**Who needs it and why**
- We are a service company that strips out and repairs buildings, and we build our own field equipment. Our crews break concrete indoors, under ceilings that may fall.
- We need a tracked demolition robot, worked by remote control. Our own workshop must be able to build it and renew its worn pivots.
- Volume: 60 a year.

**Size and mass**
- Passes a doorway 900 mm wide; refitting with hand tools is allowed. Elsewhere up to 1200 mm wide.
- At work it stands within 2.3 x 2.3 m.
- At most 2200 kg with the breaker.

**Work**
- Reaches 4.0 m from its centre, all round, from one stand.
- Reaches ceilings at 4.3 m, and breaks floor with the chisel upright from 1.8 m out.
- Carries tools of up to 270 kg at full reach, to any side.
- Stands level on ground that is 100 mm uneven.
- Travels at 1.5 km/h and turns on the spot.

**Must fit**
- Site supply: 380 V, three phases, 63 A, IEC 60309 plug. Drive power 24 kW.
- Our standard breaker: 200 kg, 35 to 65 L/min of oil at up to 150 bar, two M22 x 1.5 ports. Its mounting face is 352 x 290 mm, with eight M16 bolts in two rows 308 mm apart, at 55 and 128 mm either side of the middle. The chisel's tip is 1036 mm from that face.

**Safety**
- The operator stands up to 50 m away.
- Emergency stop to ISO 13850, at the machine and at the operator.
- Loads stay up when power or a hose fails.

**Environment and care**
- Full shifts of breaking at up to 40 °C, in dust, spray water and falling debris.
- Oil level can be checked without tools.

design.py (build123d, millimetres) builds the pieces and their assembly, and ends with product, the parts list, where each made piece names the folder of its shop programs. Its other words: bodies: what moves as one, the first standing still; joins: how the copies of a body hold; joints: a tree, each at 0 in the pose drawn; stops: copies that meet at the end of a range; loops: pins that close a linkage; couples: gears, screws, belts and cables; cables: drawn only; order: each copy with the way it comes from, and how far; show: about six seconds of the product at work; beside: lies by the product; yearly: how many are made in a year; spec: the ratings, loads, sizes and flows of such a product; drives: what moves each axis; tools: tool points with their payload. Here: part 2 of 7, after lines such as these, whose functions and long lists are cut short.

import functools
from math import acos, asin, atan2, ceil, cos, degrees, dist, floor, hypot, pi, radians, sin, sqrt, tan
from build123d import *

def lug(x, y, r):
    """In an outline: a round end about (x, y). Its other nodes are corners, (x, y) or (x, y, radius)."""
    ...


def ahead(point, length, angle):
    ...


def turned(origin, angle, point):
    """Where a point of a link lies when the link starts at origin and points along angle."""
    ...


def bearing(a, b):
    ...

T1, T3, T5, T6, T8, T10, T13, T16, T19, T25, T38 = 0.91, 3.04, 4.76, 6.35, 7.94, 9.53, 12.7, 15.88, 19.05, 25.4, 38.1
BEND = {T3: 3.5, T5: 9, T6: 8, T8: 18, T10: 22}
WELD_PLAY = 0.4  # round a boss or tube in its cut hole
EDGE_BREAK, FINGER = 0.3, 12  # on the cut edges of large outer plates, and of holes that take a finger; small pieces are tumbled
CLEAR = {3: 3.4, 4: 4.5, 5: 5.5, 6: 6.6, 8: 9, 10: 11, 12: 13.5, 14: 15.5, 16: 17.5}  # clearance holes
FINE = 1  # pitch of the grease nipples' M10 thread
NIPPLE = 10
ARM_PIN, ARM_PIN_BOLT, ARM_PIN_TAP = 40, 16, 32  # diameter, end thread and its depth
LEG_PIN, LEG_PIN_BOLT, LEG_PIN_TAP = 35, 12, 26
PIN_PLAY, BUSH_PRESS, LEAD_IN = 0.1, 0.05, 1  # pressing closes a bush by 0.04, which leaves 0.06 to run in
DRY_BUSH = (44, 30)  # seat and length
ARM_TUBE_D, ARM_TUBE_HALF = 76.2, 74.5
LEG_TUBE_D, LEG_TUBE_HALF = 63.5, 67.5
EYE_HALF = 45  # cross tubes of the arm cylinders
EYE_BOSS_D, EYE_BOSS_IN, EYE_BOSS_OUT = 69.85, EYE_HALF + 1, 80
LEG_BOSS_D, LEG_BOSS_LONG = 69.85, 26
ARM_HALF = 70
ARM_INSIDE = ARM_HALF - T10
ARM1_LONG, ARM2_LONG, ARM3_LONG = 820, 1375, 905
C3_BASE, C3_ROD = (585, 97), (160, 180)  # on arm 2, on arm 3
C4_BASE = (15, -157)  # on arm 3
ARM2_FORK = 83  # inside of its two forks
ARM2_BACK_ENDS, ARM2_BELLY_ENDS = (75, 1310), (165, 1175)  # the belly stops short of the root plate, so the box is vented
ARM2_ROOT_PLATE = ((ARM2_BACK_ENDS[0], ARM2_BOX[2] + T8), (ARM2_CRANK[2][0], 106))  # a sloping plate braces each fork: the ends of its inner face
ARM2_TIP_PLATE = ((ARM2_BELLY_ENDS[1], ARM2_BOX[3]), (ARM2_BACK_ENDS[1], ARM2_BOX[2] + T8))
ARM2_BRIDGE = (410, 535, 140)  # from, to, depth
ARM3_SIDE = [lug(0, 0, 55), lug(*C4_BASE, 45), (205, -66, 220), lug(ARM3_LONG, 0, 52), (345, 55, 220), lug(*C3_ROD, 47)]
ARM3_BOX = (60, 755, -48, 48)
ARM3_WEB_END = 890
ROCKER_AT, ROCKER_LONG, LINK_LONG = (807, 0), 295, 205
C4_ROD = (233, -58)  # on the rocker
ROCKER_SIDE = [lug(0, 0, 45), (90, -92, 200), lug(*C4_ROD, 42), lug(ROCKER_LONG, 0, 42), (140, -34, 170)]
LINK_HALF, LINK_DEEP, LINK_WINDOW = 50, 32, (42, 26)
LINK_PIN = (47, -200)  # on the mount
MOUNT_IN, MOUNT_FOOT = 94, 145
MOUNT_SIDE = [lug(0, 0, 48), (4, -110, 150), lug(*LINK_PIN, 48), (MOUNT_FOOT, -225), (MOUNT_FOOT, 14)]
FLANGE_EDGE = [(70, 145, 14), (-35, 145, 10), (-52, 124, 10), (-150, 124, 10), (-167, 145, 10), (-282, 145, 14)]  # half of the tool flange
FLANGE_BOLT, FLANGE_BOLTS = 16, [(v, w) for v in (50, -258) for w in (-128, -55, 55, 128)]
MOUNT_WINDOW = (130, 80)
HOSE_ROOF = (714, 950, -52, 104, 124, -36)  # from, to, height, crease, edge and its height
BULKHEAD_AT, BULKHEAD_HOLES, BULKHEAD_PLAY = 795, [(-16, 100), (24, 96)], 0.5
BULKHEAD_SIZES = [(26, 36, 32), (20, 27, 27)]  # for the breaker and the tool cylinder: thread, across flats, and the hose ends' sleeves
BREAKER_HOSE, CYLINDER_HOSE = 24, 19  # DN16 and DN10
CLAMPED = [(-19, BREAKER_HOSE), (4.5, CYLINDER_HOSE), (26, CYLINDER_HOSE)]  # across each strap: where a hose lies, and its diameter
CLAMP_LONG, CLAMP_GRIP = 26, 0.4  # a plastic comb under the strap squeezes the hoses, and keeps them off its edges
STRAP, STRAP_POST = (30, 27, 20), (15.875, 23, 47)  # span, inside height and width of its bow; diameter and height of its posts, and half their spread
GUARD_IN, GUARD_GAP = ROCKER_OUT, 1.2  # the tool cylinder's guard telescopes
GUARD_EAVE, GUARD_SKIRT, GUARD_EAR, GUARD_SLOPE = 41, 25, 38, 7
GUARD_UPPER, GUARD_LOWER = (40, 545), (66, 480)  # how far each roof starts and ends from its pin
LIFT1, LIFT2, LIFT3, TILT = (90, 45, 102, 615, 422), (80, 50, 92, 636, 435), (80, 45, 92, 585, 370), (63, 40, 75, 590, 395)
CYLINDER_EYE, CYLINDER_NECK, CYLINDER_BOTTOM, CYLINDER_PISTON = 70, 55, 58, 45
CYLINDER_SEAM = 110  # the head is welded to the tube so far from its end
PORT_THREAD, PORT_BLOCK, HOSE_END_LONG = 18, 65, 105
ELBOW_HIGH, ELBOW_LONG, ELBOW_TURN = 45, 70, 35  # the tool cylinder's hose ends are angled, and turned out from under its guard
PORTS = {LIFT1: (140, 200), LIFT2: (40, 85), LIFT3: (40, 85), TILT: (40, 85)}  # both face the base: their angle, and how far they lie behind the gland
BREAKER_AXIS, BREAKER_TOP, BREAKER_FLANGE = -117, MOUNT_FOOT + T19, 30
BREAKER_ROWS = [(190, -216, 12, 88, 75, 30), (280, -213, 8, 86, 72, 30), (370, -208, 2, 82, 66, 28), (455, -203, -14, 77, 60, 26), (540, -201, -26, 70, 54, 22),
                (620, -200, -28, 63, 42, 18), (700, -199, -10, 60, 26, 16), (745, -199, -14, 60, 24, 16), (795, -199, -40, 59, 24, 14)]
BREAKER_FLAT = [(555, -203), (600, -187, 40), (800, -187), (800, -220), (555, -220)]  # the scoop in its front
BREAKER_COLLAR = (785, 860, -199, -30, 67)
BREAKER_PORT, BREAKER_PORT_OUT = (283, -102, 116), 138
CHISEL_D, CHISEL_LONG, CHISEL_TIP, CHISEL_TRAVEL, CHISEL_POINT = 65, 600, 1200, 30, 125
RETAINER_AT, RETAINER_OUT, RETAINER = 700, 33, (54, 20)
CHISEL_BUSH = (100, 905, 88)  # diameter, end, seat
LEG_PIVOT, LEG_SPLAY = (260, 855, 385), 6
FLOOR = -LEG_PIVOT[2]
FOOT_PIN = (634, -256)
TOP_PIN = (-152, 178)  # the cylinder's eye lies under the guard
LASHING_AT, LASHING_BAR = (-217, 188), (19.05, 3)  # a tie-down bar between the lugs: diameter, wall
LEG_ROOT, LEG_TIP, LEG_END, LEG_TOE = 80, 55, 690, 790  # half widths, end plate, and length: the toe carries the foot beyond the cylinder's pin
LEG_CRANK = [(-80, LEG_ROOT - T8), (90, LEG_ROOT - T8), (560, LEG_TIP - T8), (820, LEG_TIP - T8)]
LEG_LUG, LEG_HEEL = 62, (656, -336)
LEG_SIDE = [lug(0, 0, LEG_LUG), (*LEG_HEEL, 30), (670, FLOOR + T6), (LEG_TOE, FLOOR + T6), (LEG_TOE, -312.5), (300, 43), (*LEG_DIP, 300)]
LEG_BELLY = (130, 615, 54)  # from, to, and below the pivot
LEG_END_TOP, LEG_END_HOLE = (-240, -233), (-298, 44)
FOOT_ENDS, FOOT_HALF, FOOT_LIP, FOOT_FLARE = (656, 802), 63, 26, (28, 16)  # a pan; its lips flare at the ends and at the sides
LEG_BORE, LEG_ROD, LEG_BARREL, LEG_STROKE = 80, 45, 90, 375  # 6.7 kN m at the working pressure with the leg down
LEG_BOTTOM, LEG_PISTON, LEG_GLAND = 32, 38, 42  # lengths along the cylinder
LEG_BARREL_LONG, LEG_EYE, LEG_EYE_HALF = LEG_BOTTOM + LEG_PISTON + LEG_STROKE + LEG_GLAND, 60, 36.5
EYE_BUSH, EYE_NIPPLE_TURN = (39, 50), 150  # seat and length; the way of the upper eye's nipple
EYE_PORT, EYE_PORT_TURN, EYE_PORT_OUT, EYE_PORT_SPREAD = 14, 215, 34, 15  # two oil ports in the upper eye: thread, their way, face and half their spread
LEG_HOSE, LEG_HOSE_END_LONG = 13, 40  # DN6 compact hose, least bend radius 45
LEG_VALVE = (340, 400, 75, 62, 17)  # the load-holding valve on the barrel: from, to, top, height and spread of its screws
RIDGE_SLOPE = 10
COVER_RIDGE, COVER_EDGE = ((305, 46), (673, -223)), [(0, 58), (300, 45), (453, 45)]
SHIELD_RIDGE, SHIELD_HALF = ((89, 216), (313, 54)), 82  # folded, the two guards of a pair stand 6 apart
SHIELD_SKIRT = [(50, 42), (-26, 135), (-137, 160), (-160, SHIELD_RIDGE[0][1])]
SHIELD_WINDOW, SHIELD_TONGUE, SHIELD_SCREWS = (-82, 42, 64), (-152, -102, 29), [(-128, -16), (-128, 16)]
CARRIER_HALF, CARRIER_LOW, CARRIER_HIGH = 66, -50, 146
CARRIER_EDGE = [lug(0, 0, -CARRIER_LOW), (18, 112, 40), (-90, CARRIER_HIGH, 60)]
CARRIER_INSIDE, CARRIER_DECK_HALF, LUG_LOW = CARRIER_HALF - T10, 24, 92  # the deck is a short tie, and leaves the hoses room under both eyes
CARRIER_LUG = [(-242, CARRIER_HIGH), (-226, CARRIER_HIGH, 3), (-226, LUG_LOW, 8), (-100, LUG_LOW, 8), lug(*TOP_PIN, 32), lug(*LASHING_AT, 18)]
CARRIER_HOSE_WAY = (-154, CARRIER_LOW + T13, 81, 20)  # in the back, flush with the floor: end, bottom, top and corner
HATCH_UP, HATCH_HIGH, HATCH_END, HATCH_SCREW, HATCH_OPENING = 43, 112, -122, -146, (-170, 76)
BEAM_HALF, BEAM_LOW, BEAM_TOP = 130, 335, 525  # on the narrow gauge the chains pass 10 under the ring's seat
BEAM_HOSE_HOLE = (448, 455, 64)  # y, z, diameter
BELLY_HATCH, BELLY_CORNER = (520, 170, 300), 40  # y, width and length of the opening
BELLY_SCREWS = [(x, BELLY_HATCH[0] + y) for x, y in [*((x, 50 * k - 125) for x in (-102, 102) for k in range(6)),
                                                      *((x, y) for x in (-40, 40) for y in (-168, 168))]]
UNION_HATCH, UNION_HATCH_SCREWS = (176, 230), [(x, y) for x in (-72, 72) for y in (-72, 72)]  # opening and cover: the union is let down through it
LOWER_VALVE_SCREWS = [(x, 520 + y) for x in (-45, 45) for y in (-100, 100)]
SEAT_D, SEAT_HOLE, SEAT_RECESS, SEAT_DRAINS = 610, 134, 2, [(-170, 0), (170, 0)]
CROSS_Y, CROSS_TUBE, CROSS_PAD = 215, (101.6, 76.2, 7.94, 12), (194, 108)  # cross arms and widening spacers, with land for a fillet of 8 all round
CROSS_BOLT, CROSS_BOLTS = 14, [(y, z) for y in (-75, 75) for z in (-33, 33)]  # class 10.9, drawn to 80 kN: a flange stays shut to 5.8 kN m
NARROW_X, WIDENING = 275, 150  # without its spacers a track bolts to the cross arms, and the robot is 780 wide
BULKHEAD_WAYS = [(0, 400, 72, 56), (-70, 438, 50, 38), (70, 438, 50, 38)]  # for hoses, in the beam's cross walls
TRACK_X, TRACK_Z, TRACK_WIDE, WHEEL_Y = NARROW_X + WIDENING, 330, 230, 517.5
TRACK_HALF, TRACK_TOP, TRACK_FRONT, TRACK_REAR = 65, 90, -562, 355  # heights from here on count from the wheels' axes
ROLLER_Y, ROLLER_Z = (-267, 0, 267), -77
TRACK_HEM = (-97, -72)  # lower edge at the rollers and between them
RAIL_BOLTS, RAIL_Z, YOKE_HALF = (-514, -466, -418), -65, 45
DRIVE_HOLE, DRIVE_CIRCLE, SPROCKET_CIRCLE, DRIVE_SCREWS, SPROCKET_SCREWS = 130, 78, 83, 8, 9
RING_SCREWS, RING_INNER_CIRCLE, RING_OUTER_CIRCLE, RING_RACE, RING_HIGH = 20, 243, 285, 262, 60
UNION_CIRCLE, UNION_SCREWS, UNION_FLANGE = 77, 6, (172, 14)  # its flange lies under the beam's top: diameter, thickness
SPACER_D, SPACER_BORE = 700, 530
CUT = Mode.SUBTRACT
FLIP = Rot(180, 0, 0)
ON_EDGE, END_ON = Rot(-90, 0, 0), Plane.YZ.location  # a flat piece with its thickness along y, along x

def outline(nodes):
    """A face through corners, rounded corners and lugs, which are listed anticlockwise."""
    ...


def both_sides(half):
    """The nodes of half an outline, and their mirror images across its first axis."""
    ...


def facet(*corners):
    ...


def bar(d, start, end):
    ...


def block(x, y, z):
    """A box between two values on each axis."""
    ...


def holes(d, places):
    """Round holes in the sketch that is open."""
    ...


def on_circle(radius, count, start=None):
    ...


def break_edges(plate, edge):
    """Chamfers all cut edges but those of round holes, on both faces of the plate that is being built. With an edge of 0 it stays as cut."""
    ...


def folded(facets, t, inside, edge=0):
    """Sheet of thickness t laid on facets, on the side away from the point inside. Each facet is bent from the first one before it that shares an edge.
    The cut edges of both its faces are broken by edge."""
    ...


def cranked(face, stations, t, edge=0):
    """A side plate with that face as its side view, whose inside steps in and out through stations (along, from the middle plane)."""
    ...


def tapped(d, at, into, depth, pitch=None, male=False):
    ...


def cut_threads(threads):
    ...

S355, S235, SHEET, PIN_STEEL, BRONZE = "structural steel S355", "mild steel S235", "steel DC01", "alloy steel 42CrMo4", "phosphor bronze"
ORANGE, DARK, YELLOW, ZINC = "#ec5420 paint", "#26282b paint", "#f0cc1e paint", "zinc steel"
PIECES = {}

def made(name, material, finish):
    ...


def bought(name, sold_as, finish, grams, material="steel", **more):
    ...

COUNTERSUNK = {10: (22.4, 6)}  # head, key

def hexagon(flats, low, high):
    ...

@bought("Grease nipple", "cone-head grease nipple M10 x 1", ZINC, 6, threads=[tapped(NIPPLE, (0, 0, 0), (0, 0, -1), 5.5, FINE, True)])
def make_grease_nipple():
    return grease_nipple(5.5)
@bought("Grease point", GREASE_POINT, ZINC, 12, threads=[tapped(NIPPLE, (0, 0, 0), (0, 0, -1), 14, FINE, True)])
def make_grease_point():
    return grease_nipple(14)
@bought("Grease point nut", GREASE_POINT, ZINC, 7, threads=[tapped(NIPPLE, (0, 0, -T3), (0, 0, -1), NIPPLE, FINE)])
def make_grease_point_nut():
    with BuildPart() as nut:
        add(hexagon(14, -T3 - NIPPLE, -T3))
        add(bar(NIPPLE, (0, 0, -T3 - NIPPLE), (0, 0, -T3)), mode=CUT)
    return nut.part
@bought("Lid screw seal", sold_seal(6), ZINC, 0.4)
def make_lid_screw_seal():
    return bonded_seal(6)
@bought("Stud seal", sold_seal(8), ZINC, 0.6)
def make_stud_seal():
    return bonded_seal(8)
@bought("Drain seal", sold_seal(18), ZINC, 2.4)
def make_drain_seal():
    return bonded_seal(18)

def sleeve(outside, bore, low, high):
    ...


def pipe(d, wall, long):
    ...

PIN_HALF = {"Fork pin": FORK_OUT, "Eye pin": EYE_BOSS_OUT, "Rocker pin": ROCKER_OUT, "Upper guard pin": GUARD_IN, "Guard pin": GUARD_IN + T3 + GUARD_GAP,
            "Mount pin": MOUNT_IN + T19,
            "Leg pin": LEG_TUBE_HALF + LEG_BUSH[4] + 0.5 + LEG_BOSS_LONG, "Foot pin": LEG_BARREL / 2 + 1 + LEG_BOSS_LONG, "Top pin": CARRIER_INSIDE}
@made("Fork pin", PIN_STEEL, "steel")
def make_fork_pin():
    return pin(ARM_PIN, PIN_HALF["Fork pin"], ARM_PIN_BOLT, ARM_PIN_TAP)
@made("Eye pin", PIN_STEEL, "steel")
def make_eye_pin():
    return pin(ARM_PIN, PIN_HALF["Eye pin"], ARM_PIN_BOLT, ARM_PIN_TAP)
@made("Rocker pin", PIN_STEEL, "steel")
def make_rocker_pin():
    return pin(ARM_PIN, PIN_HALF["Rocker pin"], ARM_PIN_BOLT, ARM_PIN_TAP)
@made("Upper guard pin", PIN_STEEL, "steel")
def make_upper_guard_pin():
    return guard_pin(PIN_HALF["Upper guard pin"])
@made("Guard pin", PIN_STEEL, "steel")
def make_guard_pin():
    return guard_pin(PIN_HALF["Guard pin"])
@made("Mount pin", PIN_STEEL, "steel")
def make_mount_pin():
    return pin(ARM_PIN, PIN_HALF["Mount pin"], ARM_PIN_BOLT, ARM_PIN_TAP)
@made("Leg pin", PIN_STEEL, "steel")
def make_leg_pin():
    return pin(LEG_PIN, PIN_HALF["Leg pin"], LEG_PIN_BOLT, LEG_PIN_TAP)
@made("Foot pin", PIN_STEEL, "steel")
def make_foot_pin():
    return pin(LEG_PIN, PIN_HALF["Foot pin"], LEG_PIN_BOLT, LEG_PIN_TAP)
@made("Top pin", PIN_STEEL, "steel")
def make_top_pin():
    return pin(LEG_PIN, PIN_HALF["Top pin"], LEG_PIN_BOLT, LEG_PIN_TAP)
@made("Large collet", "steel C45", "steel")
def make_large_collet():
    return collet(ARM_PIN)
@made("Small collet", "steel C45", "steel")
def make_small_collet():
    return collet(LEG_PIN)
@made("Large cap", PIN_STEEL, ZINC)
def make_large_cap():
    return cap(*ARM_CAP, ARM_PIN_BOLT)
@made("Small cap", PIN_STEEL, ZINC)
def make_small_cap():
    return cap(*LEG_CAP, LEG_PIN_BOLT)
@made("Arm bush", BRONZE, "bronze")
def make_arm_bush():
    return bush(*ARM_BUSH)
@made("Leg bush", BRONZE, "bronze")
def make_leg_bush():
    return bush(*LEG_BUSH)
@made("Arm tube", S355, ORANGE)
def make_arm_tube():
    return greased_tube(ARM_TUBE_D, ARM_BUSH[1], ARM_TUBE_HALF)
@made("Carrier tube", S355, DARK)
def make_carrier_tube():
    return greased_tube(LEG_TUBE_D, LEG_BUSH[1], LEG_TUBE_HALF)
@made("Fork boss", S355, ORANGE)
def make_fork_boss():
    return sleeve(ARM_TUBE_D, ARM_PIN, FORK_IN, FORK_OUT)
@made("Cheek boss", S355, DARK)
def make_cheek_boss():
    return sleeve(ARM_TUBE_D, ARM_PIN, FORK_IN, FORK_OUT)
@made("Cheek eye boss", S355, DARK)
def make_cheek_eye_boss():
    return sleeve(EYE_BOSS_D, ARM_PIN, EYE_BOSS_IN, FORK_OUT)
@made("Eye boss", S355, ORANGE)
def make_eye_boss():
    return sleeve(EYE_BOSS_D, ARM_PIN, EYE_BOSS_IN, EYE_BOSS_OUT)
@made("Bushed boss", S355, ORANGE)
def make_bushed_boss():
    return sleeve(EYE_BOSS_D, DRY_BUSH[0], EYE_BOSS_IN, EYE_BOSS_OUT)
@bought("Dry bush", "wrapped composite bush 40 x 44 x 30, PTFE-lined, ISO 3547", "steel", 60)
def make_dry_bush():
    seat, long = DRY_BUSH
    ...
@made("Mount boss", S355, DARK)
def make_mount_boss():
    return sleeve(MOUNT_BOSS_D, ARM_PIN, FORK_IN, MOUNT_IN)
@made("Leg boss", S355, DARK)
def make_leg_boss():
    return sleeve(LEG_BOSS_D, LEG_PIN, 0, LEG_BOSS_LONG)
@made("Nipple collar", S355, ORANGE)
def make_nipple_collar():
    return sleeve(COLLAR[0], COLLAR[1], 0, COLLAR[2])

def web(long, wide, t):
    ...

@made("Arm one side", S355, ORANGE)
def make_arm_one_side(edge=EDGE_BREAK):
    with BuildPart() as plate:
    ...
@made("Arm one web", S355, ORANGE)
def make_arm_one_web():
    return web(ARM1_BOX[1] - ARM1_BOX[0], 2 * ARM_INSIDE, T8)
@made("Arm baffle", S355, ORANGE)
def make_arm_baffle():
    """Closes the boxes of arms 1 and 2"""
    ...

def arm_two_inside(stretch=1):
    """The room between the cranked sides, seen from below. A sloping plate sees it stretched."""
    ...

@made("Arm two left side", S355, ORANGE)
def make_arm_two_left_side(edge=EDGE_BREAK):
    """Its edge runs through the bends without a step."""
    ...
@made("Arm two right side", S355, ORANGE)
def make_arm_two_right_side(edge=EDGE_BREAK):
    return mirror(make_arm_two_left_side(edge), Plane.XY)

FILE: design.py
def arm_two_web(start, end, edge):
    """Its edges follow the cranked sides."""
    with BuildPart() as plate:
        with BuildSketch():
            add(arm_two_inside())
            with Locations(((start + end) / 2, 0)):
                Rectangle(end - start, 4 * ARM2_FORK, mode=Mode.INTERSECT)
        extrude(amount=T8)
        break_edges(plate, edge)
    return plate.part


@made("Arm two back", S355, ORANGE)
def make_arm_two_back(edge=EDGE_BREAK):
    return arm_two_web(*ARM2_BACK_ENDS, edge)


@made("Arm two belly", S355, ORANGE)
def make_arm_two_belly(edge=EDGE_BREAK):
    return arm_two_web(*ARM2_BELLY_ENDS, edge)


def fork_plate(start, end):
    """Lies from start to end between the cranked sides, which its edges follow"""
    long = dist(start, end)
    stretch = long / (end[0] - start[0])
    with BuildPart() as plate:
        with BuildSketch():
            add(Pos(-start[0] * stretch, 0) * arm_two_inside(stretch))
            with Locations((long / 2, 0)):
                Rectangle(long, 4 * ARM2_FORK, mode=Mode.INTERSECT)
        extrude(amount=T8)
    return plate.part


@made("Arm two root plate", S355, ORANGE)
def make_arm_two_root_plate():
    return fork_plate(*ARM2_ROOT_PLATE)


@made("Arm two tip plate", S355, ORANGE)
def make_arm_two_tip_plate():
    return fork_plate(*ARM2_TIP_PLATE)


@made("Arm two bridge", S355, ORANGE)
def make_arm_two_bridge():
    return web(ARM2_BRIDGE[1] - ARM2_BRIDGE[0], 2 * ARM_INSIDE, T8)


@made("Hose roof", SHEET, ORANGE)
def make_hose_roof():
    start, end, high, crease, edge, low = HOSE_ROOF
    half = (end - start) / 2
    with BuildPart() as roof:
        add(folded([facet((-half, high, ARM_HALF), (half, high, ARM_HALF), (half, high, crease), (-half, high, crease)),
                    facet((-half, high, crease), (half, high, crease), (half - 12, low, edge), (12 - half, low, edge))], T3, (0, 0, ARM_HALF)))
    return roof.part


@made("Hose bulkhead", S355, ORANGE)
def make_hose_bulkhead():
    with BuildPart() as plate:
        with BuildSketch():
            add(outline([(HOSE_ROOF[2], ARM_HALF), (48, ARM_HALF), (48, 118, 12), (HOSE_ROOF[5] + 2, HOSE_ROOF[4] - 2), (HOSE_ROOF[2], HOSE_ROOF[3] - 5)]))
            for (thread, *_), at in zip(BULKHEAD_SIZES, BULKHEAD_HOLES):
                holes(thread + BULKHEAD_PLAY, [at])
        extrude(amount=T6 / 2, both=True)
    return plate.part


def bulkhead_union(thread, flats, sleeve):
    with BuildPart() as union:
        add([bar(thread, (0, 0, -95), (0, 0, 60)), hexagon(flats, 0, 12), hexagon(sleeve, 24, 42), bar(sleeve, (0, 0, 50), (0, 0, 105))])
    return union.part


def bulkhead_nut(thread, flats, sleeve):
    with BuildPart() as nut:
        add([hexagon(flats, 0, 12), bar(thread + 4, (0, 0, 12), (0, 0, 40)), hexagon(sleeve, 20, 36), bar(sleeve, (0, 0, 40), (0, 0, 90))])
        add(bar(thread, (0, 0, 0), (0, 0, 90)), mode=CUT)
    return nut.part


BREAKER_UNION = "hydraulic bulkhead union M26x1.5, bore 15, with two crimped DN16 hose ends"
CYLINDER_UNION = "hydraulic bulkhead union M20x1.5 with two crimped hose ends"


@bought("Breaker union", BREAKER_UNION, ZINC, 430, threads=[tapped(BULKHEAD_SIZES[0][0], (0, 0, 0), (0, 0, -1), 22, 1.5, True)])
def make_breaker_union():
    return bulkhead_union(*BULKHEAD_SIZES[0])


@bought("Breaker union nut", BREAKER_UNION, ZINC, 150, threads=[tapped(BULKHEAD_SIZES[0][0], (0, 0, 0), (0, 0, 1), 12, 1.5)])
def make_breaker_union_nut():
    return bulkhead_nut(*BULKHEAD_SIZES[0])


@bought("Bulkhead union", CYLINDER_UNION, ZINC, 310, threads=[tapped(BULKHEAD_SIZES[1][0], (0, 0, 0), (0, 0, -1), 22, 1.5, True)])
def make_bulkhead_union():
    return bulkhead_union(*BULKHEAD_SIZES[1])


@bought("Bulkhead nut", CYLINDER_UNION, ZINC, 90, threads=[tapped(BULKHEAD_SIZES[1][0], (0, 0, 0), (0, 0, 1), 12, 1.5)])
def make_bulkhead_nut():
    return bulkhead_nut(*BULKHEAD_SIZES[1])


@made("Strap post", S355, ORANGE)
def make_strap_post():
    d, high, _ = STRAP_POST
    return pipe(d, (d - 6) / 2, high)


@made("Hose strap", SHEET, ORANGE)
def make_hose_strap():
    (span, high, wide), (d, low, spread) = STRAP, STRAP_POST
    half = [(span / 2, high), (spread - d / 2 - 2, low), (spread + d / 2 + 4, low)]
    line = [[(-span / 2, high), half[0]], *([(way * y, z) for y, z in ends] for way in (-1, 1) for ends in zip(half, half[1:]))]
    with BuildPart() as strap:
        add(folded([facet((-wide / 2, *a), (wide / 2, *a), (wide / 2, *b), (-wide / 2, *b)) for a, b in line], T3, (0, 0, 0)))
        add([bar(CLEAR[6], (0, way * spread, low), (0, way * spread, low + T3)) for way in (-1, 1)], mode=CUT)
    return strap.part


@made("Hose clamp", "PA12", "black plastic")
def make_hose_clamp():
    """The strap presses it down, and its ends fork round the posts."""
    (span, high, _), (d, low, spread) = STRAP, STRAP_POST
    half = [(spread - 2, CLAMP_GRIP), (spread - 2, low), (spread - d / 2 - 2, low), (span / 2, high, BEND[T3])]
    with BuildPart() as clamp:
        with BuildSketch(Plane.YZ):
            add(outline(half + [(-y, *rest) for y, *rest in reversed(half)]))
            with Locations(*[(y, 0) for y, hose in CLAMPED if hose == BREAKER_HOSE]):
                SlotOverall(2 * (BREAKER_HOSE - CLAMP_GRIP), BREAKER_HOSE - CLAMP_GRIP, rotation=90, mode=CUT)
            with Locations(*[(y, 0) for y, hose in CLAMPED if hose == CYLINDER_HOSE]):
                SlotOverall(2 * (CYLINDER_HOSE - CLAMP_GRIP), CYLINDER_HOSE - CLAMP_GRIP, rotation=90, mode=CUT)
        extrude(amount=CLAMP_LONG / 2, both=True)
        add([bar(d + 1, (0, way * spread, 0), (0, way * spread, high)) for way in (-1, 1)], mode=CUT)
    return clamp.part


@made("Arm three side", S355, ORANGE)
def make_arm_three_side(edge=EDGE_BREAK):
    with BuildPart() as plate:
        with BuildSketch():
            add(outline(ARM3_SIDE))
            holes(ARM_TUBE_D + WELD_PLAY, [(0, 0), ROCKER_AT, (ARM3_LONG, 0)])
            holes(EYE_BOSS_D + WELD_PLAY, [C3_ROD, C4_BASE])
        extrude(amount=T10)
        break_edges(plate, edge)
    return plate.part


@made("Arm three web", S355, ORANGE)
def make_arm_three_web(edge=EDGE_BREAK):
    with BuildPart() as plate:
        with BuildSketch():
            with Locations(((ARM3_BOX[0] + ARM3_WEB_END) / 2, 0)):
                Rectangle(ARM3_WEB_END - ARM3_BOX[0], 2 * ARM_INSIDE)
            holes(24, [ROCKER_AT])  # for the grease gun
        extrude(amount=T8)
        break_edges(plate, edge)
    return plate.part


@made("Arm three baffle", S355, ORANGE)
def make_arm_three_baffle():
    with BuildPart() as plate:
        with BuildSketch():
            Rectangle(ARM3_BOX[3] - ARM3_BOX[2] - 2 * T8, 2 * ARM_INSIDE)
            Circle(5, mode=CUT)  # vent
        extrude(amount=T8)
    return plate.part


@made("Rocker", S355, ORANGE)
def make_rocker(edge=EDGE_BREAK):
    with BuildPart() as plate:
        with BuildSketch():
            add(outline(ROCKER_SIDE))
            holes(ARM_PIN, [(0, 0), (ROCKER_LONG, 0)])
            holes(DRY_BUSH[0] + 2, [C4_ROD])
        extrude(amount=T13)
        break_edges(plate, edge)
    return plate.part


@made("Link face", S355, ORANGE)
def make_link_face():
    with BuildPart() as plate:
        with BuildSketch():
            Rectangle(LINK_LONG - 2 * sqrt((ARM_TUBE_D / 2) ** 2 - (LINK_DEEP - T8) ** 2), 2 * LINK_HALF)
            SlotOverall(*LINK_WINDOW, mode=CUT)
        extrude(amount=T8)
    return plate.part


@made("Link side", S355, ORANGE)
def make_link_side():
    with BuildPart() as plate:
        with BuildSketch():
            with Locations((LINK_LONG / 2, 0)):
                Rectangle(LINK_LONG - ARM_TUBE_D / 2, 2 * (LINK_DEEP - T8))
            holes(ARM_TUBE_D + WELD_PLAY, [(0, 0), (LINK_LONG, 0)])
        extrude(amount=T8)
    return plate.part


@made("Mount side", S355, DARK)
def make_mount_side():
    with BuildPart() as plate:
        with BuildSketch():
            add(outline(MOUNT_SIDE))
            holes(ARM_PIN, [(0, 0), LINK_PIN])
        extrude(amount=T19)
    return plate.part


@made("Mount plate", S355, DARK)
def make_mount_plate(edge=EDGE_BREAK):
    with BuildPart() as plate:
        with BuildSketch(Plane.YZ.offset(MOUNT_FOOT)):
            add(outline(both_sides(FLANGE_EDGE)))
            holes(CLEAR[FLANGE_BOLT], FLANGE_BOLTS)
            with Locations((BREAKER_AXIS, 0)):
                SlotOverall(*MOUNT_WINDOW, rotation=90, mode=CUT)
        extrude(amount=T19)
        break_edges(plate, edge)
    return plate.part


def cylinder_guard(half, eave, start, end, edge):
    """A ridged channel along +x with an ear on each side of its pin."""
    ridge = eave + half * tan(radians(GUARD_SLOPE))
    side = outline([lug(0, 0, GUARD_EAR), (105, -GUARD_SKIRT, 40), (end, -GUARD_SKIRT), (end, eave), (start, eave), (start - 2, GUARD_EAR - 8)])
    with BuildPart() as guard:
        roof = [facet((start, ridge, 0), (end, ridge, 0), (end, eave, w), (start, eave, w)) for w in (half, -half)]
        add(folded([*roof, Pos(0, 0, half) * side, Pos(0, 0, -half) * side], T3, (100, 0, 0), edge))
        add(bar(CLEAR[ARM_PIN_BOLT], (0, 0, -2 * half), (0, 0, 2 * half)), mode=CUT)
    return guard.part


@made("Upper guard", SHEET, "#34363a paint")
def make_upper_guard(edge=EDGE_BREAK):
    return cylinder_guard(GUARD_IN, GUARD_EAVE, *GUARD_UPPER, edge)


@made("Lower guard", SHEET, "#34363a paint")
def make_lower_guard(edge=EDGE_BREAK):
    return cylinder_guard(PIN_HALF["Guard pin"], GUARD_EAVE + T3 + GUARD_GAP, *GUARD_LOWER, edge)


# ======== Arm cylinders: the barrel lies along +x from its pin, the rod along -x from its own
def cylinder_ports(size):
    """Its two ports, each with z pointing out of it. Their angle counts from -y."""
    (bore, rod, tube, closed, stroke), (angle, back) = size, PORTS[size]
    return [Rot(-way * angle, 0, 0) * Pos(closed - CYLINDER_NECK - back, -tube / 2 - 15) * Rot(0, -90, 0) for way in (1, -1)]


def port_threads(size):
    return [tapped(PORT_THREAD, port.position, (1, 0, 0), 15, 1.5) for port in cylinder_ports(size)]


def eye(way, greased):
    r = CYLINDER_EYE / 2
    with BuildPart() as end:
        add([bar(CYLINDER_EYE, (0, 0, -EYE_HALF), (0, 0, EYE_HALF)), bar(52, (0, 0, 0), (way * 44, 0, 0))])
        add(bar(ARM_PIN, (0, 0, -EYE_HALF), (0, 0, EYE_HALF)), mode=CUT)
        if greased:  # a nipple in its guard ring
            add(bar(24, (0, r - 8, 0), (0, r + 5, 0)))
            add(bar(17, (0, r - 4, 0), (0, r + 5, 0)), mode=CUT)
            add(bar(6.5, (0, r - 4, 0), (0, r + 4, 0)))
    return end.part


def cylinder_barrel(size, lock=()):
    bore, rod, tube, closed, stroke = size
    front, room = closed - CYLINDER_NECK, CYLINDER_BOTTOM + CYLINDER_PISTON + stroke
    with BuildPart() as barrel:
        add(bar(tube, (42, 0, 0), (front, 0, 0)))
        chamfer(barrel.edges().filter_by(GeomType.CIRCLE), 4)
        add(Plane.YZ.offset(front - CYLINDER_SEAM) * pipe(tube + 1.6, 2, 4))
        add(eye(1, not lock))
        if lock:  # a guard ring round the set screw
            add(Plane.ZX.offset(CYLINDER_EYE / 2 - 4) * pipe(24, 3.5, 12))
        add([port * block((-14, 14), (-14, 20), (-PORT_BLOCK, 0)) for port in cylinder_ports(size)])  # port blocks with the load-holding valves
        angle, back = PORTS[size]
        tee = front - back + 45
        for way, start, end in [(1, 50, tee + 10)] + [(-1, tee - 10, front - 20)] * (back > 2 * PORT_BLOCK):  # pipes to the bottom and to the gland
            run = ahead((0, 0), tube / 2 + 4, 180 + way * (angle + 24))
            add([bar(12, (start, *run), (end, *run)), bar(10, (tee, *run), (tee, *ahead((0, 0), tube / 2 + 12, 180 + way * angle)))])
        add([bar(bore, (CYLINDER_BOTTOM, 0, 0), (room, 0, 0)), bar(rod + 0.1, (room, 0, 0), (front, 0, 0))], mode=CUT)
        cut_threads([*port_threads(size), *lock])
    return barrel.part


def cylinder_rod(size, lock=()):
    bore, rod, tube, closed, stroke = size
    tail = CYLINDER_BOTTOM - closed
    with BuildPart() as part:
        add([bar(rod, (tail, 0, 0), (-40, 0, 0)), bar(bore - 0.1, (tail, 0, 0), (tail + CYLINDER_PISTON, 0, 0)), eye(-1, not lock)])
        if lock:
            cut_threads(lock)
    return part.part


def sold_cylinder(size):
    return "hydraulic cylinder {0}/{1} x {4}, cross tubes for 40 mm pins, load-holding valve, 250 bar".format(*size)


EYE_SCREW = [tapped(10, (0, CYLINDER_EYE / 2, 0), (0, -1, 0), CYLINDER_EYE / 2 - 18)]  # locks the pin that carries a guard


@bought("Arm one barrel", sold_cylinder(LIFT1), DARK, 13500, threads=port_threads(LIFT1))
def make_arm_one_barrel():
    return cylinder_barrel(LIFT1)


@bought("Arm one rod", sold_cylinder(LIFT1), "chrome", 10000)
def make_arm_one_rod():
    return cylinder_rod(LIFT1)


@bought("Arm two barrel", sold_cylinder(LIFT2), DARK, 11500, threads=port_threads(LIFT2))
def make_arm_two_barrel():
    return cylinder_barrel(LIFT2)


@bought("Arm two rod", sold_cylinder(LIFT2), "chrome", 11000)
def make_arm_two_rod():
    return cylinder_rod(LIFT2)


@bought("Arm three barrel", sold_cylinder(LIFT3), DARK, 11000, threads=port_threads(LIFT3))
def make_arm_three_barrel():
    return cylinder_barrel(LIFT3)


@bought("Arm three rod", sold_cylinder(LIFT3), "chrome", 9000)
def make_arm_three_rod():
    return cylinder_rod(LIFT3)


@bought("Tool barrel", sold_cylinder(TILT), DARK, 8700, threads=port_threads(TILT) + EYE_SCREW)
def make_tool_barrel():
    return cylinder_barrel(TILT, EYE_SCREW)


@bought("Tool rod", sold_cylinder(TILT), "chrome", 7000, threads=EYE_SCREW)
def make_tool_rod():
    return cylinder_rod(TILT, EYE_SCREW)


@bought("Hose end", "straight hose fitting M18x1.5 with swivel nut and crimped sleeve", ZINC, 240,
        threads=[tapped(PORT_THREAD, (0, 0, 0), (0, 0, -1), 12, 1.5, True)])
def make_hose_end():
    with BuildPart() as end:
        add([bar(PORT_THREAD, (0, 0, -12), (0, 0, 60)), hexagon(24, 0, 10), hexagon(24, 20, 40), bar(23, (0, 0, 54), (0, 0, HOSE_END_LONG))])
    return end.part


ELBOW = Pos(0, 0, ELBOW_HIGH) * Rot(45, 0, 0)


@bought("Elbow hose end", "45 degree hose fitting M18x1.5 with swivel nut and crimped sleeve", ZINC, 250, threads=PIECES["Hose end"]["threads"])
def make_elbow_hose_end():
    with BuildPart() as end:
        add([bar(PORT_THREAD, (0, 0, -12), (0, 0, ELBOW_HIGH + 3)), hexagon(24, 0, 10), hexagon(24, 14, 32)])
        add([ELBOW * shape for shape in (bar(15, (0, 0, -3), (0, 0, 20)), bar(23, (0, 0, 19), (0, 0, ELBOW_LONG)))])
    return end.part


@bought("Black hose end", "straight hose fitting M18x1.5 with swivel nut and crimped sleeve, black zinc-nickel", "blackened steel", 240,
        threads=PIECES["Hose end"]["threads"])
def make_black_hose_end():
    return make_hose_end()


# ======== Breaker: drawn like the mount, x down its axis
BREAKER = "hydraulic breaker, one-piece body, 200 kg, 35 to 65 L/min at 150 bar, chisel 65 x 600"
HOSE_END_LEAN = Pos(0, 0, 8) * Rot(0, 16, 0)
BREAKER_PLUGS = [(315, -143), (329, -102), (315, -61)]
BREAKER_THREADS = [*(tapped(20, (*at, w * BREAKER_PORT_OUT), (0, 0, -w), 12, 1.5) for at in BREAKER_PLUGS for w in (-1, 1)),
                   *(tapped(22, (*BREAKER_PORT[:2], w * BREAKER_PORT[2]), (1, 0, 0), 16, 1.5) for w in (-1, 1))]


@bought("Breaker body", BREAKER, YELLOW, 180000, threads=BREAKER_THREADS)
def make_breaker_body():
    top, (collar, nose, front, back, half) = CHISEL_TIP - CHISEL_LONG, BREAKER_COLLAR
    with BuildPart() as body:
        for u, v0, v1, w, r0, r1 in BREAKER_ROWS:
            with BuildSketch(Plane.YZ.offset(u)):
                add(outline([(v0, -w, r0), (v1, -w, r1), (v1, w, r1), (v0, w, r0)]))
        loft()
        with BuildSketch():
            add(outline(BREAKER_FLAT))
        extrude(amount=100, both=True, mode=CUT)
        with BuildSketch(Plane.YZ.offset(BREAKER_TOP)):
            add(outline(both_sides(FLANGE_EDGE)))
            holes(CLEAR[FLANGE_BOLT], FLANGE_BOLTS)
        extrude(amount=BREAKER_FLANGE)
        for u, inset in ((collar, 7), (collar + 9, 0), (nose, 0)):  # wear collar
            with BuildSketch(Plane.YZ.offset(u)):
                add(outline(both_sides([(back - inset, half - inset, 10), (front + inset, half - inset, 10)])))
        loft(ruled=True)
        with BuildSketch():  # port blocks
            add(outline([(BREAKER_PORT[0], -185, 18), (392, -96, 28), (325, -42, 14), (BREAKER_PORT[0], -42, 14)]))
        extrude(amount=BREAKER_PORT_OUT, both=True)
        add([bar(140, (322, -40, 0), (322, 26, 0)), bar(124, (322, 0, 0), (322, 42, 0))])  # accumulator and its cover
        add([bar(15, (322 + u, 30, w), (322 + u, 48, w)) for u, w in on_circle(48, 8)])
        with BuildSketch():  # the nose that shields the cover
            add(outline([(385, -30), (470, -30), (418, 40, 10), (385, 40, 6)]))
        extrude(amount=40, both=True)
        for w in (-1, 1):
            add(bar(36, (305, -186, w * 84), (305, -140, w * 84)))
        cut_threads(BREAKER_THREADS)
        add([bar(CHISEL_D + 10.2, (top - CHISEL_TRAVEL, BREAKER_AXIS, 0), (top + 30, BREAKER_AXIS, 0)),
             bar(CHISEL_D + 0.2, (top, BREAKER_AXIS, 0), (nose, BREAKER_AXIS, 0)),
             bar(CHISEL_BUSH[2], (nose - 60, BREAKER_AXIS, 0), (nose, BREAKER_AXIS, 0))], mode=CUT)
        with BuildSketch(Plane.XZ.offset(172)) as bars:  # two retainer bars, sunk in its front, keep the chisel from turning
            with Locations(*[(RETAINER_AT, w * RETAINER_OUT) for w in (-1, 1)]):
                SlotOverall(*RETAINER)
        extrude(bars.sketch, amount=-100)
        extrude(bars.sketch, amount=30, mode=CUT)
        add(bar(16, (RETAINER_AT - 5, -34, -80), (RETAINER_AT - 5, -34, 80)), mode=CUT)  # their locking pin
    return body.part


@bought("Breaker bush", "wear bush for a 65 mm chisel", "#8a7d68 paint", 2700)
def make_breaker_bush():
    with BuildPart() as part:
        with BuildSketch(Plane.YZ.offset(BREAKER_COLLAR[1])):
            with Locations((BREAKER_AXIS, 0)):
                Circle(CHISEL_BUSH[0] / 2)
                Circle(CHISEL_D / 2 + 0.1, mode=CUT)
        extrude(amount=CHISEL_BUSH[1] - BREAKER_COLLAR[1])
        chamfer(part.edges().group_by(Axis.X)[-1].sort_by(SortBy.LENGTH)[-1], 6)
        add(END_ON * Pos(BREAKER_AXIS, 0) * sleeve(CHISEL_BUSH[2] + 0.03, CHISEL_D + 0.2, BREAKER_COLLAR[1] - 58, BREAKER_COLLAR[1] + 2))
    return part.part


@bought("Breaker plug", "screw plug M20x1.5 with hexagon socket", ZINC, 22, threads=[tapped(20, (0, 0, 0), (0, 0, -1), 9, 1.5, True)])
def make_breaker_plug():
    with BuildPart() as plug:
        add(bar(20, (0, 0, -9), (0, 0, 1)))
        add(hexagon(8, -4, 1), mode=CUT)
    return plug.part

@bought("Breaker hose end", "angled hose fitting M22x1.5, bore 14, with crimped sleeve for DN16", ZINC, 330, threads=[tapped(22, (0, 0, 0), (0, 0, -1), 13, 1.5, True)])
def make_breaker_hose_end():
    with BuildPart() as end:
        add([hexagon(32, 0, 14), bar(22, (0, 0, -13), (0, 0, 0))])
        add([HOSE_END_LEAN * shape for shape in (bar(22, (0, 0, 0), (0, 0, 40)), hexagon(30, 12, 28), bar(29, (0, 0, 34), (0, 0, 62)))])
    return end.part


@bought("Chisel", BREAKER, "blackened steel", 14500)
def make_chisel():
    r, top = CHISEL_D / 2, CHISEL_TIP - CHISEL_LONG
    with BuildPart() as chisel:
        with BuildSketch():
            add(outline([(top, 0), (CHISEL_TIP, 0), (CHISEL_TIP, r), (top + 30, r), (top + 30, r + 5), (top, r + 5)]))
        revolve(axis=Axis.X)
        for plane in (Plane.XY, Plane.XZ):  # its point has four faces
            with BuildSketch(plane):
                add(outline(both_sides([(CHISEL_TIP, 7, 4), (CHISEL_TIP - CHISEL_POINT, r + 6), (top, r + 6)])))
            extrude(amount=2 * r, both=True, mode=Mode.INTERSECT)
        with BuildSketch(Plane.XZ):  # flats for the retainer bars
            with Locations(*[(RETAINER_AT + CHISEL_TRAVEL / 2, w * RETAINER_OUT) for w in (-1, 1)]):
                SlotOverall(RETAINER[0] + CHISEL_TRAVEL + 1, RETAINER[1] + 0.4)
        extrude(amount=r, both=True, mode=CUT)
    return chisel.part


# ======== Legs: drawn from the pivot, x outward, y up, z along the pins
def in_plane(origin, angle):
    return Pos(*origin) * Rot(0, 0, angle)


LEG_BARREL_PLACE = in_plane(FOOT_PIN, bearing(FOOT_PIN, TOP_PIN)) * FLIP
COVER_PLACE = in_plane(COVER_RIDGE[0], bearing(*COVER_RIDGE))
BELLY_ANGLE = bearing((0, 0), LEG_HEEL) + degrees(asin(LEG_LUG / hypot(*LEG_HEEL)))


@made("Leg left side", S355, DARK)
def make_leg_left_side(edge=EDGE_BREAK):
    with BuildPart() as plate:
        with BuildSketch(mode=Mode.PRIVATE) as side:
            add(outline(LEG_SIDE))
            holes(LEG_BOSS_D + WELD_PLAY, [(0, 0), FOOT_PIN])
        add(cranked(side.face(), LEG_CRANK, T8, edge))
    return plate.part


@made("Leg right side", S355, DARK)
def make_leg_right_side(edge=EDGE_BREAK):
    return mirror(make_leg_left_side(edge), Plane.XY)


@made("Leg belly", S355, DARK)
def make_leg_belly(edge=EDGE_BREAK):
    (u0, w0), (u1, w1) = LEG_CRANK[1:3]
    inside = lambda along: w0 + (w1 - w0) * (turned((0, 0), BELLY_ANGLE, (along, T8 - LEG_BELLY[2]))[0] - u0) / (u1 - u0)
    with BuildPart() as plate:
        with BuildSketch():
            add(outline(both_sides([(along, inside(along)) for along in LEG_BELLY[:2]])))
        extrude(amount=T8)
        break_edges(plate, edge)
    return plate.part


@made("Leg end", S355, DARK)
def make_leg_end():
    with BuildPart() as plate:
        with BuildSketch(Plane.YZ.offset(LEG_END - T8)):
            add(outline(both_sides([(FLOOR + T6, LEG_TIP - T8), (LEG_END_TOP[0], LEG_TIP - T8), (LEG_END_TOP[1], 0)])))
            holes(LEG_END_HOLE[1], [(LEG_END_HOLE[0], 0)])
        extrude(amount=T8)
    return plate.part


@made("Foot", S235, DARK)
def make_foot():
    sole = [(FOOT_ENDS[a], FLOOR + T6, w * FOOT_HALF) for a, w in ((0, -1), (0, 1), (1, 1), (1, -1))]
    ends, sides = FOOT_FLARE
    lips = [(-ends, FOOT_LIP, 0), (0, FOOT_LIP, sides), (ends, FOOT_LIP, 0), (0, FOOT_LIP, -sides)]
    with BuildPart() as foot:
        add(folded([facet(*sole)] + [facet(a, b, Vector(b) + lip, Vector(a) + lip) for a, b, lip in zip(sole, sole[1:] + sole[:1], lips)], T6, (*FOOT_PIN, 0)))
    return foot.part


@made("Leg cover", S355, DARK)
def make_leg_cover(edge=EDGE_BREAK):
    drop = tan(radians(RIDGE_SLOPE))
    with BuildPart() as cover:
        add(folded([facet((0, 0, 0), *((u, -w * drop, side * w) for u, w in COVER_EDGE), (COVER_EDGE[-1][0], 0, 0)) for side in (1, -1)], T5, (200, -100, 0), edge))
    return cover.part


@made("Cover bracket", S355, DARK)
def make_cover_bracket():
    """Carries the cover on the cylinder's valve"""
    a, b = ((LEG_BARREL_PLACE.inverse() * Pos(*end)).position for end in COVER_RIDGE)
    ridge = a.Y + (b.Y - a.Y) * (LEG_VALVE[1] - a.X) / (b.X - a.X) - 0.2
    with BuildPart() as plate:
        with BuildSketch(Plane.YZ.offset(LEG_VALVE[1])):
            add(outline(both_sides([(LEG_BARREL / 2 + 4, 32), (ridge - 45 * tan(radians(RIDGE_SLOPE)), 45), (ridge, 0, BEND[T5])])))
            holes(CLEAR[8], [(LEG_VALVE[3], w * LEG_VALVE[4]) for w in (-1, 1)])
        extrude(amount=T8)
    return plate.part


def shield_eave():
    """Both ends of the edge between the leg guard's roof and its sides."""
    angle, drop = bearing(*SHIELD_RIDGE), SHIELD_HALF * tan(radians(RIDGE_SLOPE))
    return (SHIELD_RIDGE[0][0] + drop / sin(radians(angle)), SHIELD_RIDGE[0][1]), ahead(SHIELD_RIDGE[1], drop, angle - 90)


@made("Leg guard", SHEET, DARK)
def make_leg_guard(edge=EDGE_BREAK):
    top, low = shield_eave()
    with BuildPart() as guard:
        roof = [facet((*SHIELD_RIDGE[0], 0), (*SHIELD_RIDGE[1], 0), (*low, w), (*top, w)) for w in (SHIELD_HALF, -SHIELD_HALF)]
        sides = [facet(*((*corner, w) for corner in (top, low, *SHIELD_SKIRT))) for w in (SHIELD_HALF, -SHIELD_HALF)]
        add(folded(roof + sides, T3, (50, 100, 0), edge))
    return guard.part


@made("Leg guard top", S355, DARK)
def make_leg_guard_top():
    tip, root, tongue = SHIELD_TONGUE
    with BuildPart() as plate:
        with BuildSketch():
            add(outline(both_sides([(tip, tongue, 8), (root, tongue, 5), (root, SHIELD_HALF), (shield_eave()[0][0], SHIELD_HALF), (SHIELD_RIDGE[0][0], 0)])))
            with Locations(((SHIELD_WINDOW[0] + SHIELD_WINDOW[1]) / 2, 0)):  # the cover passes here as the leg folds
                RectangleRounded(SHIELD_WINDOW[1] - SHIELD_WINDOW[0], 2 * SHIELD_WINDOW[2], 6, mode=CUT)
            holes(CLEAR[8], SHIELD_SCREWS)
        extrude(amount=T8)
    return plate.part


LEG_CYLINDER = (f"hydraulic cylinder {LEG_BORE}/{LEG_ROD} x {LEG_STROKE}, fed through the rod, load-holding valve with overload relief, "
                "eyes for 35 mm pins, 250 bar")
BARREL_NIPPLE = Plane(origin=(-LEG_EYE / 2, 0, 0), z_dir=(-1, 0, 0)).location  # it faces the hole in the leg's end
ROD_NIPPLE = in_plane(TOP_PIN, EYE_NIPPLE_TURN + 180) * BARREL_NIPPLE
ROD_PORTS = [in_plane(TOP_PIN, EYE_PORT_TURN) * Plane.YZ.offset(EYE_PORT_OUT).location * Pos(0, w * EYE_PORT_SPREAD) for w in (-1, 1)]


def nipple_thread(place):
    return tapped(NIPPLE, place.position, -Plane(place).z_dir, LEG_EYE / 2 - 18, FINE)


LEG_BARREL_THREADS = [*(tapped(8, (LEG_VALVE[1], LEG_VALVE[3], w * LEG_VALVE[4]), (-1, 0, 0), 18) for w in (-1, 1)), nipple_thread(BARREL_NIPPLE)]
LEG_ROD_THREADS = [*(tapped(8, (u, SHIELD_RIDGE[0][1], w), (0, -1, 0), 15) for u, w in SHIELD_SCREWS), nipple_thread(ROD_NIPPLE),
                   *(tapped(EYE_PORT, port.position, -Plane(port).z_dir, 12, 1.5) for port in ROD_PORTS)]


@bought("Leg barrel", LEG_CYLINDER, DARK, 9300, threads=LEG_BARREL_THREADS)
def make_leg_barrel():
    half = LEG_BARREL / 2
    with BuildPart() as barrel:
        add([bar(LEG_BARREL - 0.4, (12, 0, 0), (LEG_BARREL_LONG, 0, 0)), bar(LEG_EYE, (0, 0, -half), (0, 0, half)),
             block(LEG_VALVE[:2], (25, LEG_VALVE[2]), (-28, 28))])
        add([bar(LEG_BORE, (LEG_BOTTOM, 0, 0), (LEG_BARREL_LONG - LEG_GLAND, 0, 0)), bar(LEG_ROD + 0.1, (LEG_BOTTOM + 1, 0, 0), (LEG_BARREL_LONG, 0, 0)),
             bar(EYE_BUSH[0], (0, 0, -half), (0, 0, half))], mode=CUT)
        cut_threads(LEG_BARREL_THREADS)
    return barrel.part


@bought("Leg rod", LEG_CYLINDER, "chrome", 6700, threads=LEG_ROD_THREADS)
def make_leg_rod():
    along = lambda length: (*ahead(FOOT_PIN, length, bearing(FOOT_PIN, TOP_PIN)), 0)
    (u, y), piston, pad = TOP_PIN, LEG_BOTTOM + LEG_STROKE, SHIELD_RIDGE[0][1]
    with BuildPart() as rod:
        add([bar(LEG_BORE - 0.1, along(piston), along(piston + LEG_PISTON)), bar(LEG_ROD, along(piston), (u, y, 0))])
        with BuildSketch():  # eye, with a pad for the guard and one for the ports
            add(outline([lug(u, y, LEG_EYE / 2), (u + 34, y), (u + 38, pad), (u - 4, pad)]))
            with Locations(in_plane(TOP_PIN, EYE_PORT_TURN)):
                Rectangle(EYE_PORT_OUT, EYE_PORT + 10, align=(Align.MIN, Align.CENTER))
        extrude(amount=LEG_EYE_HALF, both=True)
        add(bar(EYE_BUSH[0], (u, y, -LEG_EYE_HALF), (u, y, LEG_EYE_HALF)), mode=CUT)
        cut_threads(LEG_ROD_THREADS)
    return rod.part


@bought("Leg hose end", "straight hose fitting DN6, M14x1.5 stud with O-ring and crimped sleeve", ZINC, 55,
        threads=[tapped(EYE_PORT, (0, 0, 0), (0, 0, -1), 10, 1.5, True)])
def make_leg_hose_end():
    with BuildPart() as end:
        add([bar(EYE_PORT, (0, 0, -10), (0, 0, 14)), hexagon(19, 0, 9), bar(17, (0, 0, 12), (0, 0, LEG_HOSE_END_LONG))])
    return end.part


@bought("Eye bush", "wrapped bronze bush 35 x 39 x 50 with grease pockets and an oil hole, ISO 3547", "bronze", 95, "bronze")
def make_eye_bush():
    seat, long = EYE_BUSH
    with BuildPart() as part:
        with BuildSketch():
            Circle((seat + BUSH_PRESS) / 2)
            Circle(LEG_PIN / 2, mode=CUT)
        extrude(amount=long / 2, both=True)
        chamfer(part.edges().filter_by(GeomType.CIRCLE), LEAD_IN / 2)
        add(bar(6, (0, 0, 0), (-seat, 0, 0)), mode=CUT)
    return part.part


# ======== Leg carriers: drawn from the middle between the two pivots; the legs splay toward -y
def leg_place(side):
    return Plane(origin=(side * LEG_PIVOT[0], 0, 0), x_dir=(side * cos(radians(LEG_SPLAY)), -sin(radians(LEG_SPLAY)), 0),
                 z_dir=(-sin(radians(LEG_SPLAY)), -side * cos(radians(LEG_SPLAY)), 0)).location


def carrier_middle(w):
    """Where the plane w in front of a leg's middle plane meets the robot's."""
    return (w * sin(radians(LEG_SPLAY)) - LEG_PIVOT[0]) / cos(radians(LEG_SPLAY))


def carrier_y(x, w):
    return -(abs(x) - LEG_PIVOT[0]) * tan(radians(LEG_SPLAY)) - w / cos(radians(LEG_SPLAY))


def vee_plate(nodes, low, high, w, t, cuts, edge=0):
    """A plate bent in the middle to follow both legs, from w to w + t in front of their middle planes."""
    half = outline([(carrier_middle(w), low), *nodes, (carrier_middle(w), high)])
    with BuildPart() as plate:
        add(folded([leg_place(side) * Pos(0, 0, side * w) * half for side in (1, -1)], t, (0, 2000, 0), edge))
        add([leg_place(side) * Pos(0, 0, side * (w + t / 2) - t) * Solid.extrude(cut, (0, 0, 2 * t)) for side in (1, -1) for cut in cuts], mode=CUT)
    return plate.part


def disc(d, at):
    return Face(Wire.make_circle(d / 2, Plane(origin=at)))


def carrier_opening(end, high):
    start = carrier_middle(0) - 12
    return outline([(start, HATCH_UP - high / 2), lug(end - high / 2, HATCH_UP, high / 2), (start, HATCH_UP + high / 2)])


@made("Carrier face", S355, DARK)
def make_carrier_face(edge=EDGE_BREAK):
    return vee_plate(CARRIER_EDGE, CARRIER_LOW, CARRIER_HIGH, CARRIER_INSIDE, T10,
                     [disc(LEG_TUBE_D + WELD_PLAY, (0, 0)), carrier_opening(*HATCH_OPENING), disc(8, (HATCH_SCREW, HATCH_UP))], edge)


@made("Carrier back", S355, DARK)
def make_carrier_back(edge=EDGE_BREAK):
    (end, low, high, corner), start = CARRIER_HOSE_WAY, carrier_middle(0) - 12
    hose_way = outline([(start, low), (end, low, corner), (end, high, corner), (start, high)])
    return vee_plate(CARRIER_EDGE, CARRIER_LOW, CARRIER_HIGH, -CARRIER_HALF, T10, [disc(LEG_TUBE_D + WELD_PLAY, (0, 0)), hose_way], edge)


@made("Carrier hatch", SHEET, DARK)
def make_carrier_hatch():
    low, high = HATCH_UP - HATCH_HIGH / 2, HATCH_UP + HATCH_HIGH / 2
    return vee_plate([(HATCH_END, low, 45), (HATCH_END, high, 45)], low, high, CARRIER_HALF + 0.05, T3, [disc(CLEAR[8], (HATCH_SCREW, HATCH_UP))])


def carrier_shelf(half, edge=0):
    w = CARRIER_INSIDE
    with BuildPart() as plate:
        with BuildSketch():
            add(outline([(-half, carrier_y(half, w)), (0, carrier_y(0, w)), (half, carrier_y(half, w)), (half, carrier_y(half, -w)),
                         (0, carrier_y(0, -w) - 0.2), (-half, carrier_y(half, -w))]))
        extrude(amount=T13)
        break_edges(plate, edge)
    return plate.part


@made("Carrier deck", S355, DARK)
def make_carrier_deck():
    return carrier_shelf(CARRIER_DECK_HALF)


@made("Carrier floor", S355, DARK)
def make_carrier_floor(edge=EDGE_BREAK):
    return carrier_shelf(200, edge)


@made("Carrier lug", S355, DARK)
def make_carrier_lug():
    """Laps on the inside of the face or the back, and is welded to it all round before the carrier is closed."""
    with BuildPart() as plate:
        with BuildSketch():
            add(outline(CARRIER_LUG))
            holes(LEG_PIN, [TOP_PIN])
            holes(CLEAR[12], [LASHING_AT])
        extrude(amount=T19)
    return plate.part


LASHING_LONG = 2 * (CARRIER_INSIDE - T19)


@made("Lashing bar", S235, DARK)
def make_lashing_bar():
    return pipe(*LASHING_BAR, LASHING_LONG)


# ======== Lower frame
BEAM_INSIDE = BEAM_HALF - T10


def beam_end(x):
    return LEG_PIVOT[1] - carrier_y(x, -CARRIER_HALF)


BEAM_PLAN = [(x, y * beam_end(x)) for y in (-1, 1) for x in (y * BEAM_INSIDE, 0, -y * BEAM_INSIDE)]


@made("Beam side", S355, DARK)
def make_beam_side(edge=EDGE_BREAK):
    with BuildPart() as plate:
        with BuildSketch(Plane.YZ):
            with Locations((0, (BEAM_LOW + BEAM_TOP) / 2)):
                Rectangle(2 * beam_end(BEAM_INSIDE), BEAM_TOP - BEAM_LOW)
            holes(BEAM_HOSE_HOLE[2], [BEAM_HOSE_HOLE[:2]])
        extrude(amount=T10)
        break_edges(plate, edge)
    return plate.part


@made("Beam top", S355, DARK)
def make_beam_top():
    with BuildPart() as plate:
        with BuildSketch():
            add(outline(BEAM_PLAN))
            holes(SEAT_HOLE, [(0, 0)])
            holes(8, on_circle(UNION_CIRCLE, UNION_SCREWS))
            holes(CLEAR[8], LOWER_VALVE_SCREWS)
        extrude(amount=T13)
    return plate.part


def belly_opening(screw_hole):
    with Locations((0, BELLY_HATCH[0])):
        RectangleRounded(*BELLY_HATCH[1:], BELLY_CORNER, mode=CUT)
    holes(screw_hole, BELLY_SCREWS)


@made("Beam bottom", S355, DARK)
def make_beam_bottom(edge=EDGE_BREAK):
    with BuildPart() as plate:
        with BuildSketch():
            add(outline(BEAM_PLAN))
            belly_opening(CLEAR[10])
            holes(UNION_HATCH[0], [(0, 0)])
            holes(8, UNION_HATCH_SCREWS)
        extrude(amount=T10)
        break_edges(plate, edge)
    return plate.part


@made("Belly frame", S355, DARK)
def make_belly_frame():
    """Doubles the beam's bottom round its opening, and takes the hatch's screws"""
    with BuildPart() as plate:
        with BuildSketch():
            with Locations((0, BELLY_HATCH[0])):
                RectangleRounded(2 * BEAM_INSIDE, BELLY_HATCH[2] + 100, BELLY_CORNER)
            belly_opening(10)
        extrude(amount=T13)
    return plate.part


@made("Beam wall", S355, DARK)
def make_beam_wall():
    """Takes the tracks' bending moment across the beam"""
    low, high = BEAM_LOW + T10, BEAM_TOP - T13
    with BuildPart() as plate:
        with BuildSketch():
            with Locations((0, (low + high) / 2)):
                Rectangle(2 * BEAM_INSIDE, high - low)
            for x, z, wide, tall in BULKHEAD_WAYS:
                with Locations((x, z)):
                    RectangleRounded(wide, tall, 12, mode=CUT)
        extrude(amount=T10 / 2, both=True)
    return plate.part


def belly_hatch_blank():
    with BuildPart() as plate:
        with BuildSketch():
            with Locations((0, BELLY_HATCH[0])):
                RectangleRounded(BELLY_HATCH[1] + 76, BELLY_HATCH[2] + 76, BELLY_CORNER)
        extrude(amount=T10)
    return plate.part


@made("Belly hatch", S355, DARK)
def make_belly_hatch():
    """As thick as the beam's bottom: screwed on, it closes the box against torsion"""
    with BuildPart() as plate:
        add(belly_hatch_blank())
        break_edges(plate, EDGE_BREAK)
        with Locations(*[Pos(*at) * FLIP for at in BELLY_SCREWS]):
            CounterSinkHole(CLEAR[10] / 2, COUNTERSUNK[10][0] / 2, T10, 90)
    return plate.part


@made("Union hatch", S355, DARK)
def make_union_hatch():
    with BuildPart() as plate:
        with BuildSketch():
            Circle(UNION_HATCH[1] / 2)
            holes(CLEAR[8], UNION_HATCH_SCREWS)
        extrude(amount=T5)
    return plate.part


SEAT_CLAMPS, RING_CLAMPS = on_circle(SEAT_D / 2 - 20, 8), on_circle(SPACER_D / 2 - 20, 8)  # holes that hold each seat on the mill


def ring_seat_blank():
    with BuildPart() as plate:
        with BuildSketch():
            Circle(SEAT_D / 2)
            holes(SEAT_HOLE, [(0, 0)])
            holes(12, on_circle(RING_INNER_CIRCLE, RING_SCREWS))
            holes(CLEAR[10], SEAT_DRAINS)
            holes(CLEAR[8], SEAT_CLAMPS)
        extrude(amount=T25)
    return plate.part


@made("Ring seat", S355, DARK)
def make_ring_seat():
    """Its recess is milled flat after welding, and centres the slew ring"""
    with BuildPart() as plate:
        add(ring_seat_blank())
        with BuildSketch(Plane.XY.offset(T25)):
            Circle(RING_RACE)
        extrude(amount=-SEAT_RECESS, mode=CUT)
    return plate.part


def cross_plate(t, hole):
    with BuildPart() as plate:
        with BuildSketch():
            RectangleRounded(*CROSS_PAD, 8)
            holes(hole, CROSS_BOLTS)
        extrude(amount=t)
    return plate.part


@made("Spacer pad", S355, DARK)
def make_spacer_pad():
    return cross_plate(T19, CROSS_BOLT)


@made("Spacer flange", S355, DARK)
def make_spacer_flange():
    return cross_plate(T16, CLEAR[CROSS_BOLT])


CROSS_ARM_LONG, SPACER_LONG = NARROW_X - TRACK_HALF - BEAM_HALF - T19 - T16, WIDENING - T19 - T16


def cross_tube(long):
    wide, high, wall, corner = CROSS_TUBE
    with BuildPart() as tube:
        with BuildSketch():
            RectangleRounded(wide, high, corner)
            RectangleRounded(wide - 2 * wall, high - 2 * wall, corner - wall, mode=CUT)
        extrude(amount=long)
    return tube.part


@made("Cross arm", S355, DARK)
def make_cross_arm():
    return cross_tube(CROSS_ARM_LONG)


@made("Spacer tube", S355, DARK)
def make_spacer_tube():
    return cross_tube(SPACER_LONG)


LOWER_VALVE_THREADS = [tapped(8, (x, y, 0), (0, 0, -1), 18) for x, y in LOWER_VALVE_SCREWS]


@bought("Lower valve bank", "proportional valve bank, 6 sections for tracks and legs, CAN, 24 V, 250 bar", "#3a4048 paint", 17000, "cast iron",
        threads=LOWER_VALVE_THREADS)
def make_lower_valve_bank():
    middle = BELLY_HATCH[0]
    with BuildPart() as bank:
        add(block((-60, 60), (middle - 125, middle + 125), (-70, 0)))
        for k in range(6):
            y = middle - 90 + 36 * k
            add([block((-70, 70), (y - 16, y + 16), (-76, -6)), *(bar(30, (x, y, -76), (x, y, -120)) for x in (-35, 35))])
        cut_threads(LOWER_VALVE_THREADS)
    return bank.part


# ======== Tracks: side plates are drawn in the side view, from the middle between the wheels
def track_side(rear):
    low, arch = TRACK_HEM
    hem = [(TRACK_FRONT, low + 8, 10), (-388, low + 8, 10), (-366, arch, 10)]
    for y in ROLLER_Y:
        hem += [(y - 62, arch, 10), (y - 30, low, 15), (y + 30, low, 15), (y + 62, arch, 10)]
    return outline([*hem[:-2], *rear, (TRACK_FRONT, TRACK_TOP, 10)])


def track_side_holes():
    holes(CLEAR[12], [(y, ROLLER_Z) for y in ROLLER_Y] + [(y, RAIL_Z) for y in RAIL_BOLTS])


def drive_holes():
    holes(DRIVE_HOLE + WELD_PLAY, [(WHEEL_Y, 0)])
    holes(CLEAR[10], [(WHEEL_Y + y, z) for y, z in on_circle(DRIVE_CIRCLE, DRIVE_SCREWS)])
